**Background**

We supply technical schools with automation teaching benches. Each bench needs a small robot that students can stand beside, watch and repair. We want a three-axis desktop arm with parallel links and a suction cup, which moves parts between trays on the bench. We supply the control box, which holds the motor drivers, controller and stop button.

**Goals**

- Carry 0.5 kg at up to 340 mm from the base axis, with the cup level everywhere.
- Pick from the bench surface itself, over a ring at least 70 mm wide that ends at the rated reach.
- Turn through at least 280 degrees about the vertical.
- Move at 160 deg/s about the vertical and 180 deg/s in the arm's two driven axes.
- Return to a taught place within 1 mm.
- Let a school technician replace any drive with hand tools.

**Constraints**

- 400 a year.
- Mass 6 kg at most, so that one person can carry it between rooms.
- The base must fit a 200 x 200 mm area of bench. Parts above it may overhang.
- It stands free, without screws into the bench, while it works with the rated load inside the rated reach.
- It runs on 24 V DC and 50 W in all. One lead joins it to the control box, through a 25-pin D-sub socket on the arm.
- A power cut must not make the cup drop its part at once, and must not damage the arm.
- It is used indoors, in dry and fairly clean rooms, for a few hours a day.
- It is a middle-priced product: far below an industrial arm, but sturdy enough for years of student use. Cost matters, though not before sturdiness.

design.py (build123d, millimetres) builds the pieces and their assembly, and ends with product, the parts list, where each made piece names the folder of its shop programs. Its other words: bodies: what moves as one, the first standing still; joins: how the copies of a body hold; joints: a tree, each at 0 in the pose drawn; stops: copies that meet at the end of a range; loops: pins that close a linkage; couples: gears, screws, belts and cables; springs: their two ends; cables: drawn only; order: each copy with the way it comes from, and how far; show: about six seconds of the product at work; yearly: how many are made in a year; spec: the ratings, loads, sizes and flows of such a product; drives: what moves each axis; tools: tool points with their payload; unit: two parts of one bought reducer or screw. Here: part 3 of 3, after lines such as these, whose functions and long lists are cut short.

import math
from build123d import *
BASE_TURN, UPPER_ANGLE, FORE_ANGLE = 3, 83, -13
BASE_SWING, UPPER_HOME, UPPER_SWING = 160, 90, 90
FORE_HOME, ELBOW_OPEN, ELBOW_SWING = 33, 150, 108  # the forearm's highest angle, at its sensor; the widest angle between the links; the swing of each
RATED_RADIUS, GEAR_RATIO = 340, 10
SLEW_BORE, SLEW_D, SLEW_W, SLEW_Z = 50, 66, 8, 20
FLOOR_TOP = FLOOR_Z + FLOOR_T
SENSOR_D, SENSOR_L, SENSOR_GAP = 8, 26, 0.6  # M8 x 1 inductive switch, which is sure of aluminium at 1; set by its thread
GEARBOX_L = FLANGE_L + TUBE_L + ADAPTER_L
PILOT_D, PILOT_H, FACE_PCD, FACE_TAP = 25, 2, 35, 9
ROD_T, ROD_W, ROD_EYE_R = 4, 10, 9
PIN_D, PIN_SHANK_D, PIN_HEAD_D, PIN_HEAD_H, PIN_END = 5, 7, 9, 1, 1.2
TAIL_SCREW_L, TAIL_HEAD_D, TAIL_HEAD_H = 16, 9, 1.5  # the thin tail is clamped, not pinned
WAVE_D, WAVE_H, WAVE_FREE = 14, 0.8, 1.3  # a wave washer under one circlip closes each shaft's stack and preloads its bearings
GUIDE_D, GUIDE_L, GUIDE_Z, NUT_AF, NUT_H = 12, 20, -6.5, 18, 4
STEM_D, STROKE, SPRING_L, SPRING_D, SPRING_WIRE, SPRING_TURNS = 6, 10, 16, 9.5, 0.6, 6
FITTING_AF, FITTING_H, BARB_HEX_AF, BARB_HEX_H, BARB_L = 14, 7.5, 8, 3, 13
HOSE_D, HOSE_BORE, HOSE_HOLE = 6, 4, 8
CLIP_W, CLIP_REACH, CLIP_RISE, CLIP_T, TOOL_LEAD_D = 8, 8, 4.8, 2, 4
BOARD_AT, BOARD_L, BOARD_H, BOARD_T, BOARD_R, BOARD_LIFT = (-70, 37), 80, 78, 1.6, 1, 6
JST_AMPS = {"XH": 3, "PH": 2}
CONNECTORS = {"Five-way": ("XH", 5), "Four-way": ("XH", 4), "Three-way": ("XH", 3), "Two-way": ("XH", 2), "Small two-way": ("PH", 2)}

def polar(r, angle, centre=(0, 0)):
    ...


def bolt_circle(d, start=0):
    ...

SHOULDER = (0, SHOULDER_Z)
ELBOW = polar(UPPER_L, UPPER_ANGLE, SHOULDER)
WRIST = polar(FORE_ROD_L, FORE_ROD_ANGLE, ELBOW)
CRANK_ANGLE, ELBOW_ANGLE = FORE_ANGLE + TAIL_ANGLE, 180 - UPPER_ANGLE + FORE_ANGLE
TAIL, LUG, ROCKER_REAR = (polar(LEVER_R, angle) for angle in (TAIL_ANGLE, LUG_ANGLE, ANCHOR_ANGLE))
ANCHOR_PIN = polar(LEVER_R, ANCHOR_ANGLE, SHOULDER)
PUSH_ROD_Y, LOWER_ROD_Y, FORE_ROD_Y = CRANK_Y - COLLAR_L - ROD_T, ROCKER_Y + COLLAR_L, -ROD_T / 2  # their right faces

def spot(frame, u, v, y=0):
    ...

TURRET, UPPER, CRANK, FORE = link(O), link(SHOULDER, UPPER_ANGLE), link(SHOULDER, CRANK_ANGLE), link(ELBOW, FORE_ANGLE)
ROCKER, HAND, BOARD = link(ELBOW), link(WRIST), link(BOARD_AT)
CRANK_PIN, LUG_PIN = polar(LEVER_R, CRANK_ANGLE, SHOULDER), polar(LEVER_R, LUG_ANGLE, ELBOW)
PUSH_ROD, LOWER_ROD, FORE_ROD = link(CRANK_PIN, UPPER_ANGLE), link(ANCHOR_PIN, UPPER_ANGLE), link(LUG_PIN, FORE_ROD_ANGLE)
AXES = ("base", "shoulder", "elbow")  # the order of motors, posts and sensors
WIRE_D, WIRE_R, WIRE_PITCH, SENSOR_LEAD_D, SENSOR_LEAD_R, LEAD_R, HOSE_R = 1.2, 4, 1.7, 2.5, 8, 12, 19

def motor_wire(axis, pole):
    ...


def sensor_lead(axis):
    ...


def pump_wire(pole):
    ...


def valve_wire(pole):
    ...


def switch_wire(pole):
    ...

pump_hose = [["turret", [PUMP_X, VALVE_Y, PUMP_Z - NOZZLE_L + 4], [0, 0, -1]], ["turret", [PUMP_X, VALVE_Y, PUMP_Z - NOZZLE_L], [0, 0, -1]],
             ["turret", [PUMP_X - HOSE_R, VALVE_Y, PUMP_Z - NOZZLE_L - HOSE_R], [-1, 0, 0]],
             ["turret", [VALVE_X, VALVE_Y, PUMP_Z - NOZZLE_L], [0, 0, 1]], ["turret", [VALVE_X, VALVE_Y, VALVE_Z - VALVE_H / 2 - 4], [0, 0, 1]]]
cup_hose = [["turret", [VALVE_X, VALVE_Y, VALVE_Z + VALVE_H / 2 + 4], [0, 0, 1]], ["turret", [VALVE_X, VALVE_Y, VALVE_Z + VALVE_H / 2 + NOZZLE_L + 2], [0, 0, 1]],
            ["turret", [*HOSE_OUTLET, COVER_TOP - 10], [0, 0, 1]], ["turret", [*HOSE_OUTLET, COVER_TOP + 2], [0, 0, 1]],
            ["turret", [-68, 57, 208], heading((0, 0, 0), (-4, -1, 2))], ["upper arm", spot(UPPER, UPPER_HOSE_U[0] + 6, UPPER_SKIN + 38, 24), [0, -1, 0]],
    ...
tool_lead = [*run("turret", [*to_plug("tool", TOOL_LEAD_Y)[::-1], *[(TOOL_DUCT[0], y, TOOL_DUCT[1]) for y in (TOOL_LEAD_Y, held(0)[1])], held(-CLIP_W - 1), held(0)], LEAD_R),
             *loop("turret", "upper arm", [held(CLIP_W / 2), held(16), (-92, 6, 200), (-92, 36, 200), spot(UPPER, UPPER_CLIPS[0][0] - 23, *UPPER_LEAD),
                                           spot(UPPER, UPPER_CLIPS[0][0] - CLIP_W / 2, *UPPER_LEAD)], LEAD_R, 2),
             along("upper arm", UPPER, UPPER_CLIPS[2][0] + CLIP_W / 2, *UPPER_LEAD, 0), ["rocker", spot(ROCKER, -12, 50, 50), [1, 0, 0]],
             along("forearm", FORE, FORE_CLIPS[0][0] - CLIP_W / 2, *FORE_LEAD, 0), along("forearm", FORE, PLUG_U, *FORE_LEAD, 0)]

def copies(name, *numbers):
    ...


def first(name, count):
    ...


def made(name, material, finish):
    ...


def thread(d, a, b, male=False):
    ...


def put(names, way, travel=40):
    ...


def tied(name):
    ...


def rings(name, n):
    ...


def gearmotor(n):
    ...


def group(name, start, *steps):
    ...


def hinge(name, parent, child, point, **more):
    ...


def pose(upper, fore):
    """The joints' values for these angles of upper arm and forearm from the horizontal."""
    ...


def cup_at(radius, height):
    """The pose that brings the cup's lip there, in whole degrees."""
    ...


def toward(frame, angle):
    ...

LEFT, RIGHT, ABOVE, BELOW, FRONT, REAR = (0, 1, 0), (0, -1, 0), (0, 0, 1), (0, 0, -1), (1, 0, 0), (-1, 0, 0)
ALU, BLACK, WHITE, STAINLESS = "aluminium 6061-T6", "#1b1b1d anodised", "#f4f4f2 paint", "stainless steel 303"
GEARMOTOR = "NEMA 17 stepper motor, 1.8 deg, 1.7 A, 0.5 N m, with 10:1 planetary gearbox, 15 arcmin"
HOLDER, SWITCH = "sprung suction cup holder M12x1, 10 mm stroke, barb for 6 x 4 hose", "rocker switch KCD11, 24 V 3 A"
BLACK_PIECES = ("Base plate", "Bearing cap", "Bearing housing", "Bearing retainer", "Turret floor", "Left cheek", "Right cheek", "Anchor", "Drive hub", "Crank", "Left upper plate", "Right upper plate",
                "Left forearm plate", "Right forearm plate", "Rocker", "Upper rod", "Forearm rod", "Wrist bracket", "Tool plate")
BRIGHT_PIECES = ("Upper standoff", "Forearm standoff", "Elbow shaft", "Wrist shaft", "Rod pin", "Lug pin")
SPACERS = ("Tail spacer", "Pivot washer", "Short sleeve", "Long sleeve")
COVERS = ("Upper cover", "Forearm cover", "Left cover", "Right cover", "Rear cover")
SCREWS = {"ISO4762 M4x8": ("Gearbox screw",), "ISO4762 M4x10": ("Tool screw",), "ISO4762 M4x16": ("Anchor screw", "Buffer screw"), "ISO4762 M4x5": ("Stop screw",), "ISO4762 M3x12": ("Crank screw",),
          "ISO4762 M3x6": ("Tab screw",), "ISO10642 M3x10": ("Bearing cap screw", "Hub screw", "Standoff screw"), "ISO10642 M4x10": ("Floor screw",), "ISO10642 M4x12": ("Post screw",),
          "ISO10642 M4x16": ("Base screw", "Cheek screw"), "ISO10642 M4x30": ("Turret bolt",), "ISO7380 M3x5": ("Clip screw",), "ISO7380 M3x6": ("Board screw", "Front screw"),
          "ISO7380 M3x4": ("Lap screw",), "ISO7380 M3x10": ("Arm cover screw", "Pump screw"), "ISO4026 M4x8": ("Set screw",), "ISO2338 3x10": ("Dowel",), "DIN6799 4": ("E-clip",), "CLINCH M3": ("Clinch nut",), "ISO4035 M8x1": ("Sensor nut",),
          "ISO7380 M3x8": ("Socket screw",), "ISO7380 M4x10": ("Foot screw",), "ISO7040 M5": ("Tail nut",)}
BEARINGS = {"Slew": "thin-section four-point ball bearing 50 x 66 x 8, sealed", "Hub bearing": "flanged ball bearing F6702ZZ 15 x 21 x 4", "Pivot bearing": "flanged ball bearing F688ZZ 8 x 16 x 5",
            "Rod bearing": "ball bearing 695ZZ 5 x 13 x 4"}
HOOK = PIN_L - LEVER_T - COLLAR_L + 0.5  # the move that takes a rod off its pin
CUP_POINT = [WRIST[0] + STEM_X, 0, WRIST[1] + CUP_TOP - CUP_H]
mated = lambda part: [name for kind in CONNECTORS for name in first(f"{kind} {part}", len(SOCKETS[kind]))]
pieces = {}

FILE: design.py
for names, material, finish in ((BLACK_PIECES, ALU, BLACK), (BRIGHT_PIECES, STAINLESS, "stainless steel"), (SPACERS, "brass C360", "brass"), (COVERS, "steel DC01", WHITE),
                                (("Base hub", "Stop post"), "free-cutting steel 11SMnPb30", "blackened steel"), (("Connector board",), "FR4", "green plastic")):
    for name in names:
        pieces |= made(name, material, finish)
# All screws but those of the covers, the board and the tail are set with medium threadlocker
pieces |= {name: {"bought": size, "finish": "stainless steel"} for size, names in SCREWS.items() for name in names}
pieces |= {f"{name} {ring} ring": {"bought": kind, "material": "steel", "finish": "steel"} for name, kind in BEARINGS.items() for ring in ("inner", "outer")}
pieces |= {f"{kind} {part}": {"bought": f"JST {series} connector, {ways} ways, keyed, {JST_AMPS[series]} A", "material": "PA6", "finish": "white plastic"}
           for kind, (series, ways) in CONNECTORS.items() for part in ("header", "plug")}
pieces |= {
    "Gear flange": {"bought": GEARMOTOR, "material": "aluminium", "finish": "aluminium", "grams": 55, "threads": [thread(4, (*p, 0), (*p, FACE_TAP)) for p in bolt_circle(FACE_PCD)]},
    "Gear housing": {"bought": GEARMOTOR, "material": "steel", "finish": "#202022 paint", "grams": 130},
    "Gear carrier": {"bought": GEARMOTOR, "material": "steel", "finish": "steel", "grams": 115},
    "Motor stator": {"bought": GEARMOTOR, "material": "steel", "finish": "#202022 paint", "grams": 230},
    "Motor rotor": {"bought": GEARMOTOR, "material": "steel", "finish": "steel", "grams": 70},
    "Foot": {"bought": "rubber foot 16 x 8 with steel washer, for M4", "material": "rubber", "finish": "black rubber", "grams": 3},
    "Grommet": {"bought": "open grommet 6 x 8 x 11, for 1 mm sheet", "material": "rubber", "finish": "#dcdcdc rubber"},
    "Circlip": {"bought": "circlip DIN 471 8 x 0.8", "material": "spring steel", "finish": "stainless steel", "flexible": True},
    "Tail screw": {"bought": "ultra-low head socket screw M5x16, head 9 x 1.5", "material": "stainless steel", "finish": "stainless steel",
                   "threads": [thread(PIN_D, (0, 0, 0), (0, 0, -TAIL_SCREW_L), male=True)]},
    "Wave washer": {"bought": f"wave spring washer 8.2 x {WAVE_D}, {WAVE_FREE} high when free, 40 N at {WAVE_H}", "material": "spring steel", "finish": "stainless steel"},
    "Post buffer": {"bought": "buffer sleeve 8 x 12 x 6, 80 Shore A", "material": "rubber", "finish": "black rubber"},
    "Elbow buffer": {"bought": "buffer sleeve 10 x 18 x 6, 80 Shore A", "material": "rubber", "finish": "black rubber"},
    "Crank bumper": {"bought": "push-in bumper 6 x 3, for a 3 mm hole, 80 Shore A", "material": "rubber", "finish": "black rubber"},
    "Cable tie": {"bought": "nylon cable tie 4 x 200", "material": "PA6", "finish": "white plastic", "flexible": True},
    "Hub shim": {"bought": "shim washer 15 x 17 x 0.3", "material": "steel", "finish": "steel"},
    "Stem guide": {"bought": HOLDER, "material": "brass", "finish": "chrome", "threads": [thread(GUIDE_D, (0, 0, GUIDE_Z), (0, 0, GUIDE_Z + GUIDE_L), male=True)]},
    "Stem": {"bought": HOLDER, "material": "brass", "finish": "chrome"},
    "Stem spring": {"bought": HOLDER, "material": "stainless steel", "finish": "stainless steel"},

    "Stem nut": {"bought": "thin nut M12x1, 18 across flats, 4 high", "material": "brass", "finish": "chrome", "threads": [thread(GUIDE_D, (0, 0, 0), (0, 0, NUT_H))]},
    "Suction cup": {"bought": "bellows suction cup 30 mm", "material": "silicone", "finish": "#e6e3e8 rubber", "grams": 4},
    "Cable clip": {"bought": "nylon P-clip for 4 mm cable", "material": "PA6", "finish": "#dcdcdc plastic"},
    "Tool plug": {"bought": "JST SM cable socket, 4 ways, keyed", "material": "PA6", "finish": "#33343c plastic", "grams": 2},
    "Home sensor": {"bought": "inductive proximity sensor M8x1, NPN, 10 to 30 V, flush, 3 mm range", "material": "brass", "finish": "chrome", "grams": 10,
                    "threads": [thread(SENSOR_D, (0, 0, 0), (0, 0, SENSOR_L), male=True)]},
    "Pump": {"bought": "diaphragm vacuum pump, size 370, 24 V 3 W, -55 kPa", "material": "steel", "finish": "zinc steel", "grams": 65},
    "Pump clip": {"bought": "nylon P-clip for 27 mm", "material": "PA6", "finish": "black plastic"},
    "Valve": {"bought": "3/2-way solenoid valve, 24 V 2 W", "material": "steel", "finish": "zinc steel", "grams": 25},
    "Board post": {"bought": "hexagon spacer M3 x 6, male and female", "material": "brass", "finish": "brass",
                   "threads": [thread(3, (0, 0, 0), (0, 0, -6), male=True), thread(3, (0, 0, BOARD_LIFT), (0, 0, BOARD_LIFT - 5))]},
    "D-sub socket": {"bought": "D-sub 25 socket, right-angled, 3 A a contact", "material": "steel", "finish": "zinc steel", "grams": 14},
    "Power jack": {"bought": "barrel jack 5.5 x 2.1, right-angled, 24 V 2.5 A", "material": "PA6", "finish": "black plastic", "grams": 2},
    "Switch body": {"bought": SWITCH, "material": "PA6", "finish": "black plastic", "grams": 2},
    "Switch rocker": {"bought": SWITCH, "material": "PC", "finish": "#6e1c24 plastic", "grams": 0.3},
}

product = {
    "name": "Desktop parallel-link suction arm",
    "yearly": 400,
    "pieces": pieces,
    "bodies": {
        "base": ["Base plate-1", *first("Foot", 4), *first("Foot screw", 4), "Stop post-1", "Post screw-1", "Base hub-1", *first("Base screw", 4), "Slew inner ring-1", "Bearing cap-1",
                 *first("Bearing cap screw", 4), "Set screw-3", "Gear carrier-1"],
        "turret": ["Turret floor-1", "Slew outer ring-1", "Bearing housing-1", "Bearing retainer-1", *first("Turret bolt", 4), "Stop screw-1", *first("Floor screw", 4), "Left cheek-1", "Right cheek-1",
                   *first("Dowel", 4), *first("Cheek screw", 4), *first("Gear flange", 3), *first("Gear housing", 3), *first("Motor stator", 3), *first("Gearbox screw", 8),
                   *first("Cable tie", 2), *copies("Stop post", 2, 3), *first("Buffer screw", 2), *first("Post buffer", 2),
                   "Anchor-1", *first("Anchor screw", 2), "Rod pin-2", "E-clip-2", "Rod bearing inner ring-3", *first("Home sensor", 3), *first("Sensor nut", 3),
                   "Pump-1", "Pump clip-1", "Valve-1", *first("Pump screw", 3), *first("Board post", 4), "Connector board-1", *first("Board screw", 2), *first("Socket screw", 2), "D-sub socket-1", "Power jack-1",
                   *mated("header"), *mated("plug"), "Left cover-1", "Right cover-1", "Rear cover-1", *first("Front screw", 4), *first("Tab screw", 2), *first("Clinch nut", 3),
                   *first("Lap screw", 3), "Grommet-1", "Cable clip-7", "Clip screw-7", "Switch body-1", "Switch rocker-1"],
        "upper arm": ["Left upper plate-1", "Right upper plate-1", "Gear carrier-2", "Drive hub-1", "Set screw-1", *first("Hub screw", 4), "Hub bearing outer ring-1", *first("Upper standoff", 4),
                      *first("Standoff screw", 4), "Upper cover-1", *first("Arm cover screw", 4), "Elbow shaft-1", *first("Circlip", 2), *first("Pivot bearing inner ring", 4),
                      *first("Pivot washer", 2), "Wave washer-1", "Long sleeve-1", "Elbow buffer-1", "Short sleeve-1", *first("Cable clip", 3), *first("Clip screw", 3), *copies("Grommet", 2, 3)],
        "crank": ["Crank-1", "Gear carrier-3", "Drive hub-2", "Set screw-2", *first("Crank screw", 4), "Hub shim-1", "Hub bearing inner ring-1", "Rod pin-1", "Crank bumper-1", "E-clip-1",
                  "Rod bearing inner ring-1"],
        "forearm": ["Left forearm plate-1", "Right forearm plate-1", *first("Forearm standoff", 4), *copies("Standoff screw", 5, 6, 7, 8), "Forearm cover-1", *copies("Arm cover screw", 5, 6, 7, 8),
                    *first("Pivot bearing outer ring", 2), "Wrist shaft-1", *copies("Circlip", 3, 4), *copies("Pivot bearing inner ring", 5, 6), *copies("Pivot washer", 3, 4),
                    "Wave washer-2", "Tail screw-1", "Tail spacer-1", "Tail nut-1", "Rod bearing inner ring-2", *copies("Cable clip", 4, 5, 6), *copies("Clip screw", 4, 5, 6), "Tool plug-1"],
        "rocker": ["Rocker-1", *copies("Pivot bearing outer ring", 3, 4), *copies("Rod pin", 3, 4), *copies("E-clip", 3, 4), *copies("Rod bearing inner ring", 4, 5)],
        "push rod": ["Upper rod-1", *copies("Rod bearing outer ring", 1, 2)],
        "lower rod": ["Upper rod-2", *copies("Rod bearing outer ring", 3, 4)],
        "forearm rod": ["Forearm rod-1", *copies("Rod bearing outer ring", 5, 6)],
        "wrist": ["Wrist bracket-1", *copies("Pivot bearing outer ring", 5, 6), "Lug pin-1", "E-clip-5", "Rod bearing inner ring-6", "Tool plate-1", *first("Tool screw", 4),
                  "Stem guide-1", *first("Stem nut", 2), "Stem spring-1"],
        "stem": ["Stem-1", "Suction cup-1"],
        **{f"{axis} rotor": [f"Motor rotor-{n}"] for n, axis in enumerate(AXES, 1)},
    },
    "joins": [
        ["Slew inner ring-1", "Base hub-1", "press"], ["Hub bearing outer ring-1", "Right upper plate-1", "glue"],
        *[[f"Pivot bearing outer ring-{n}", host, "press"] for n, host in enumerate(("Right forearm plate-1", "Left forearm plate-1", "Rocker-1", "Rocker-1", "Wrist bracket-1", "Wrist bracket-1"), 1)],
        *[[f"Rod bearing outer ring-{2 * k + end}", host, "glue"] for k, host in enumerate(("Upper rod-1", "Upper rod-2", "Forearm rod-1")) for end in (1, 2)],
        *[[f"Rod pin-{n}", host, "press"] for n, host in enumerate(("Crank-1", "Anchor-1", "Rocker-1", "Rocker-1"), 1)], ["Lug pin-1", "Wrist bracket-1", "press"],
        ["Post buffer-1", "Stop post-2", "press"], ["Post buffer-2", "Stop post-3", "press"], ["Elbow buffer-1", "Long sleeve-1", "press"], ["Crank bumper-1", "Crank-1", "press"],
        *[[f"Cable tie-{n}", f"Gear flange-{n + 1}", "tie"] for n in (1, 2)],
        *[[f"Dowel-{n}", "Right cheek-1" if n < 3 else "Left cheek-1", "press"] for n in (1, 2, 3, 4)],
        *[[nut, "Rear cover-1", "press"] for nut in first("Clinch nut", 3)],
        *[[f"Circlip-{n}", "Elbow shaft-1" if n < 3 else "Wrist shaft-1", "snap"] for n in (1, 2, 3, 4)],
        *[[part, "Connector board-1", "solder"] for part in ("D-sub socket-1", "Power jack-1", *mated("header"))],
        ["Switch body-1", "Right cover-1", "snap"], ["Pump clip-1", "Pump-1", "clamp"],
        ["Grommet-1", "Rear cover-1", "snap"], *[[grommet, "Upper cover-1", "snap"] for grommet in copies("Grommet", 2, 3)],
        ["Suction cup-1", "Stem-1", "snap"],  # rubber, squeezed through a hole and stretched over a barb
    ],
    # The controller ties the ranges together: the forearm stays between 33 deg above level and 75 below, and the cup above the bench, which it reaches
    # from a radius of 260 mm outward. A buffer lies 2 or 3 deg beyond both these angles, the upright arm and the folded elbow. Each range is given on its own
    # Standing free, its feet are 85 mm from the axis. The floor's reaction stays within 67 mm for the empty arm, anywhere and at 720 deg/s2, and within 69 mm
    # for the rated load, inside RATED_RADIUS and at 180 deg/s2. For more, four M4 screws through the bench take the place of the feet's.
    "joints": [
        {"name": "base", "type": "hinge", "on": "base", "moves": "turret", "at": [0, 0, SLEW_Z + SLEW_W / 2], "axis": [0, 0, 1], "range": [-BASE_SWING - BASE_TURN, BASE_SWING - BASE_TURN]},
        hinge("shoulder", "turret", "upper arm", SHOULDER, range=[UPPER_ANGLE - UPPER_HOME, UPPER_ANGLE - UPPER_HOME + UPPER_SWING], after={"elbow": -30}),
        hinge("elbow", "upper arm", "forearm", ELBOW, range=[ELBOW_ANGLE - ELBOW_OPEN, ELBOW_ANGLE - ELBOW_OPEN + ELBOW_SWING], after={"shoulder": pose(FORE_HOME + 180 - ELBOW_OPEN, FORE_HOME)["shoulder"]}),
        hinge("crank", "turret", "crank", SHOULDER), hinge("rocker pivot", "upper arm", "rocker", ELBOW), hinge("wrist pivot", "forearm", "wrist", WRIST),
        hinge("crank pin", "crank", "push rod", CRANK_PIN), hinge("anchor pin", "turret", "lower rod", ANCHOR_PIN), hinge("rocker pin", "rocker", "forearm rod", LUG_PIN),
        {"name": "cup", "type": "slide", "on": "wrist", "moves": "stem", "at": [CUP_POINT[0], 0, WRIST[1]], "axis": [0, 0, 1], "range": [0, STROKE]},
        {"name": "base rotor", "type": "hinge", "on": "turret", "moves": "base rotor", "at": [0, 0, FLOOR_TOP + GEARBOX_L], "axis": [0, 0, 1]},
        hinge("shoulder rotor", "turret", "shoulder rotor", SHOULDER), hinge("elbow rotor", "turret", "elbow rotor", SHOULDER),
    ],
    "loops": [{"between": ["push rod", "forearm"], "at": spot(FORE, *TAIL, PUSH_ROD_Y + ROD_T / 2), "axis": [0, 1, 0]},
              {"between": ["lower rod", "rocker"], "at": spot(ROCKER, *ROCKER_REAR, LOWER_ROD_Y + ROD_T / 2), "axis": [0, 1, 0]},
              {"between": ["forearm rod", "wrist"], "at": spot(HAND, *LUG), "axis": [0, 1, 0]}],
    "couples": [{"follows": f"{axis} rotor", "drive": "crank" if axis == "elbow" else axis, "ratio": -GEAR_RATIO if axis == "base" else GEAR_RATIO, "between": [f"Motor rotor-{n}", f"Gear carrier-{n}"], "unit": True}
                for n, axis in enumerate(AXES, 1)],
    # 0.4 N m at 300 rpm and 0.5 holding, through 10:1 at 96%. The elbow's motor stands on the turret and works through the crank, so the shoulder's
    # bears only the weight that hangs at the elbow. With the ramps above the shoulder asks 2.5 N m at most, two thirds of its pull-out torque, and the elbow 2.3
    "drives": [{"joint": axis, "by": [f"Motor stator-{n}", f"Motor rotor-{n}"], "rated": 3.8, "peak": 4.8, "speed": 160 if axis == "base" else 180, **({"with": "shoulder"} if axis == "elbow" else {})} for n, axis in enumerate(AXES, 1)],
    "stops": [{"joint": "cup", "at": at, "between": ["Stem-1", "Stem guide-1"]} for at in (0, STROKE)],
    "springs": [{"copy": "Stem spring-1", "from": ["wrist", [CUP_POINT[0], 0, WRIST[1] + GUIDE_Z]], "to": ["stem", [CUP_POINT[0], 0, WRIST[1] + GUIDE_Z - SPRING_L]]}],
    "tools": [{"on": "Suction cup-1", "at": CUP_POINT, "payload_kg": 0.5}],
    # Rails. The control box (drivers, controller, stop button) stands apart; its lead ends in the D-sub socket.
    #   Motor phases: 24 V, 1.7 A a phase, from the box's three drivers, which its stop button cuts: D-sub 2 to 13, board, a four-way plug and four wires to each motor.
    #   24 V, 0.5 A, from the box on D-sub 1, so that one screwed plug carries all; the barrel jack is a second inlet, behind a diode of its own. After fuse and rocker switch:
    #     a three-core lead to each home sensor (inputs on D-sub 18 to 20), and the four-core tool lead on its five-way plug (signals on 21 and 22);
    #     pump and valve on two wires each, switched by the board's transistors from D-sub 14 and 15;
    #     back to the box on D-sub 24, for its opto-coupled inputs and as its run permit: without it the controller halts and holds all three axes.
    #   The motors have no encoders: each axis is homed toward one end of its travel, where its sensor stays on up to the stop.
    #   They have no brakes: without current the arm drops onto its buffers and the bench, and the cup keeps its part until the vacuum has leaked away.
    # Air: cup, hollow stem, hose, valve, hose, pump. Each lead of several cores is given as one cable
    "cables": [
        *[{"d": WIRE_D, "finish": f"{colour} plastic", "through": motor_wire(axis, pole)} for axis in range(3) for pole, colour in enumerate(("black", "green", "red", "blue"))],
        *[{"d": SENSOR_LEAD_D, "finish": "dark grey plastic", "through": sensor_lead(axis)} for axis in range(3)],
        *[{"d": WIRE_D, "finish": f"{colour} plastic", "through": wire(pole)} for wire in (pump_wire, valve_wire, switch_wire) for pole, colour in enumerate(("red", "black"))],
        {"d": TOOL_LEAD_D, "finish": "black rubber", "through": tool_lead},
        *[{"d": HOSE_D, "finish": "#ececec rubber", "through": hose} for hose in (pump_hose, cup_hose)],
    ],
    "order": [
        # Bearings are bonded into the rods and the right upper plate, and pressed into the rest
        *[group(name, rod_name, put(rings("Rod bearing", 2 * k + 1), RIGHT, 10), put(rings("Rod bearing", 2 * k + 2), RIGHT, 10))
          for k, (name, rod_name) in enumerate((("push rod", "Upper rod-1"), ("lower rod", "Upper rod-2"), ("forearm rod", "Forearm rod-1")))],
        group("wrist", "Wrist bracket-1", put(rings("Pivot bearing", 5), RIGHT, 10), put(rings("Pivot bearing", 6), LEFT, 10)),
        group("left forearm", "Left forearm plate-1", put(rings("Pivot bearing", 2), LEFT, 10)),
        group("left upper", "Left upper plate-1", put("Drive hub-1", RIGHT, 10), put(first("Hub screw", 4), LEFT, 15)),
        # Each lever gets its pins, on which the rods are hung one at a time
        group("rocker", "Rocker-1", put(rings("Pivot bearing", 3), RIGHT, 10), put(rings("Pivot bearing", 4), LEFT, 10), put("Rod pin-3", RIGHT, 20), put("Rod pin-4", LEFT, 20)),
        group("anchor", "Anchor-1", put("Rod pin-2", RIGHT, 20), put("Cable clip-7", LEFT, 25), put("Clip screw-7", LEFT, 25)),
        group("crank", "Crank-1", put("Rod pin-1", LEFT, 20), put("Crank bumper-1", toward(CRANK, -90), 10), put("Drive hub-2", RIGHT, 15), put(first("Crank screw", 4), LEFT, 15), put("Hub shim-1", RIGHT, 10)),
        group("long sleeve", "Long sleeve-1", put("Elbow buffer-1", LEFT, 10)),
        group("upper cover", "Upper cover-1", put(copies("Grommet", 2, 3), toward(UPPER, 90), 5)),
        group("right forearm", "Right forearm plate-1", put(rings("Pivot bearing", 1), RIGHT, 10), put("Tail screw-1", RIGHT, 20), put("Tail spacer-1", LEFT, 15), put("@push rod", LEFT, 15),
              put("Tail nut-1", LEFT, 15), put(first("Forearm standoff", 2), LEFT, 10), put(copies("Standoff screw", 5, 6), RIGHT, 15),
              put("Wrist shaft-1", RIGHT, 50), put("Wave washer-2", RIGHT, 10), put("Circlip-3", RIGHT, 10), put("Pivot washer-3", LEFT, 50)),
        # The arm is stacked on its two shafts, from the right plate to the left
        group("arm", "Right upper plate-1", put(rings("Hub bearing", 1), RIGHT, 10), put(first("Upper standoff", 2), LEFT, 10), put(first("Standoff screw", 2), RIGHT, 15),
              put("Elbow shaft-1", RIGHT, 60), put("Circlip-1", RIGHT, 10), put("Pivot washer-1", LEFT, 60), put("@right forearm", LEFT, 60),
              put("@crank", LEFT, 60), put("E-clip-1", toward(PUSH_ROD, 180), 12), put("@long sleeve", LEFT, 60), put("@rocker", LEFT, 60), put("@wrist", LEFT, 60),
              {"put": ["@forearm rod"], "path": [[0, -HOOK, 0], [0, 0, 60]]}, put("E-clip-4", REAR, 12), put("Lug pin-1", LEFT), put("E-clip-5", REAR, 12),
              put("@lower rod", LEFT, 20), put("E-clip-3", REAR, 12),
              put(["Short sleeve-1", "Pivot washer-4"], LEFT, 30), put("@left forearm", LEFT, 20), put(copies("Standoff screw", 7, 8), LEFT, 15),
              put(["Circlip-4", "Pivot washer-2"], LEFT, 10), put("@left upper", LEFT, 30), put(copies("Standoff screw", 3, 4), LEFT, 15), put("Wave washer-1", LEFT, 10), put("Circlip-2", LEFT, 10),
              put(copies("Upper standoff", 3, 4), toward(UPPER, 90), 15), put("@upper cover", toward(UPPER, 90), 20),
              put(copies("Forearm standoff", 3, 4), toward(FORE, 90), 15), put("Forearm cover-1", toward(FORE, 90), 20),
              put(copies("Arm cover screw", 1, 2, 5, 6), RIGHT, 15), put(copies("Arm cover screw", 3, 4, 7, 8), LEFT, 15)),
        # Cheeks, floor and slewing bearing
        group("board", "Connector board-1", put(["D-sub socket-1", "Power jack-1", *mated("header")], RIGHT, 15)),
        group("right cheek", "Right cheek-1", put(copies("Dowel", 1, 2), BELOW, 12), put(gearmotor(3), RIGHT), put(first("Gearbox screw", 4), LEFT, 15),
              put("Stop post-3", LEFT, 10), put("Buffer screw-2", RIGHT, 20), put("Post buffer-2", LEFT, 10), tied("Cable tie-2")),
        group("left cheek", "Left cheek-1", put(copies("Dowel", 3, 4), BELOW, 12), put(gearmotor(2), LEFT), put(copies("Gearbox screw", 5, 6, 7, 8), RIGHT, 15),
              put("Stop post-2", RIGHT, 10), put("Buffer screw-1", LEFT, 20), put("Post buffer-1", RIGHT, 20), tied("Cable tie-1")),
        group("floor", "Turret floor-1", put(gearmotor(1), ABOVE), put([*first("Floor screw", 4), "Stop screw-1"], BELOW, 15), put("Home sensor-1", ABOVE, 15), put("Sensor nut-1", ABOVE, 30)),
        group("slewing bearing", "Base hub-1", put(["Slew outer ring-1", "Slew inner ring-1"], ABOVE, 15), put("Bearing cap-1", ABOVE, 10), put(first("Bearing cap screw", 4), ABOVE, 15),
              put("Bearing housing-1", ABOVE, 20)),
        group("turret", "@arm", put("@right cheek", RIGHT), put("@left cheek", LEFT), put("@floor", BELOW, 100), put(first("Cheek screw", 4), BELOW, 20),
              {"put": ["@anchor"], "path": [[0, -HOOK, 0], [-60, 0, 0]]}, put(first("Anchor screw", 2), LEFT, 20), put("E-clip-2", REAR, 12),
              put("Set screw-1", toward(UPPER, -90), 15), put("Set screw-2", toward(CRANK, 180), 15), put("@slewing bearing", BELOW, 30),
              put("Set screw-3", (*polar(1, -BASE_TURN), 0), 30), put("Bearing retainer-1", BELOW, 15), put(first("Turret bolt", 4), BELOW)),
        group("pump", "Pump-1", put("Pump clip-1", BELOW)),
        group("right cover", "Right cover-1", put(["Switch body-1", "Switch rocker-1"], RIGHT, 20)),
        group("rear cover", "Rear cover-1", put(copies("Clinch nut", 1, 2), RIGHT, 5), put("Clinch nut-3", LEFT, 5), put("Grommet-1", ABOVE, 5)),
        # On the base plate
        {"put": ["Base plate-1"]}, put(first("Foot", 4), BELOW, 10), put("Stop post-1", ABOVE, 10), put([*first("Foot screw", 4), "Post screw-1"], BELOW, 15),
        put("@turret", ABOVE, 20), put(first("Base screw", 4), BELOW, 20),
        put("Home sensor-2", LEFT, 20), put("Sensor nut-2", LEFT, 25), put("Home sensor-3", RIGHT, 25), put("Sensor nut-3", RIGHT, 20),
        put(["@pump"], LEFT), put("Valve-1", LEFT), put(first("Pump screw", 3), LEFT, 15),
        put(first("Board post", 4), RIGHT, 10), put("@board", RIGHT, 20), put([*first("Board screw", 2), *first("Socket screw", 2)], RIGHT, 20), put(mated("plug"), RIGHT, 15),
        put("Left cover-1", LEFT, 60), put("@right cover", RIGHT, 60), put(first("Front screw", 4), FRONT, 10), put(first("Tab screw", 2), ABOVE, 10),
        put("@rear cover", REAR, 60), put(copies("Lap screw", 1, 2), LEFT, 10), put("Lap screw-3", RIGHT, 10),
        put(first("Cable clip", 6), LEFT, 15), put(first("Clip screw", 6), LEFT, 10), put("Tool plug-1", LEFT, 15),
        # The suction head
        group("holder", "Stem nut-1", put(["Stem guide-1", "Stem-1", "Stem spring-1"], BELOW), put("Suction cup-1", BELOW, 15)),
        put("Tool plate-1", ABOVE, 10), put(first("Tool screw", 4), ABOVE, 15), put("@holder", BELOW), put("Stem nut-2", ABOVE),
    ],
    "show": [{"move": {"base": -80, **cup_at(270, 70)}, "seconds": 1}, {"move": cup_at(270, 10), "seconds": 0.5}, {"move": cup_at(310, 170), "seconds": 1},
             {"move": {"base": 80}, "seconds": 2}, {"move": cup_at(330, 10), "seconds": 1}, {"move": {"base": 0, "shoulder": 0, "elbow": 0}, "seconds": 1}],
    "spec": {"grams": 5060, "volts": 24, "watts": 50,
             "flows": [{"of": "air", "bar": 0.55, "in": [CUP_POINT[0], 0, CUP_POINT[2] + 2], "out": [CUP_POINT[0], 0, WRIST[1] + GUIDE_Z + GUIDE_L + BARB_HEX_H + BARB_L - 1], "bore": 2.5}]},  # below the air outside
}
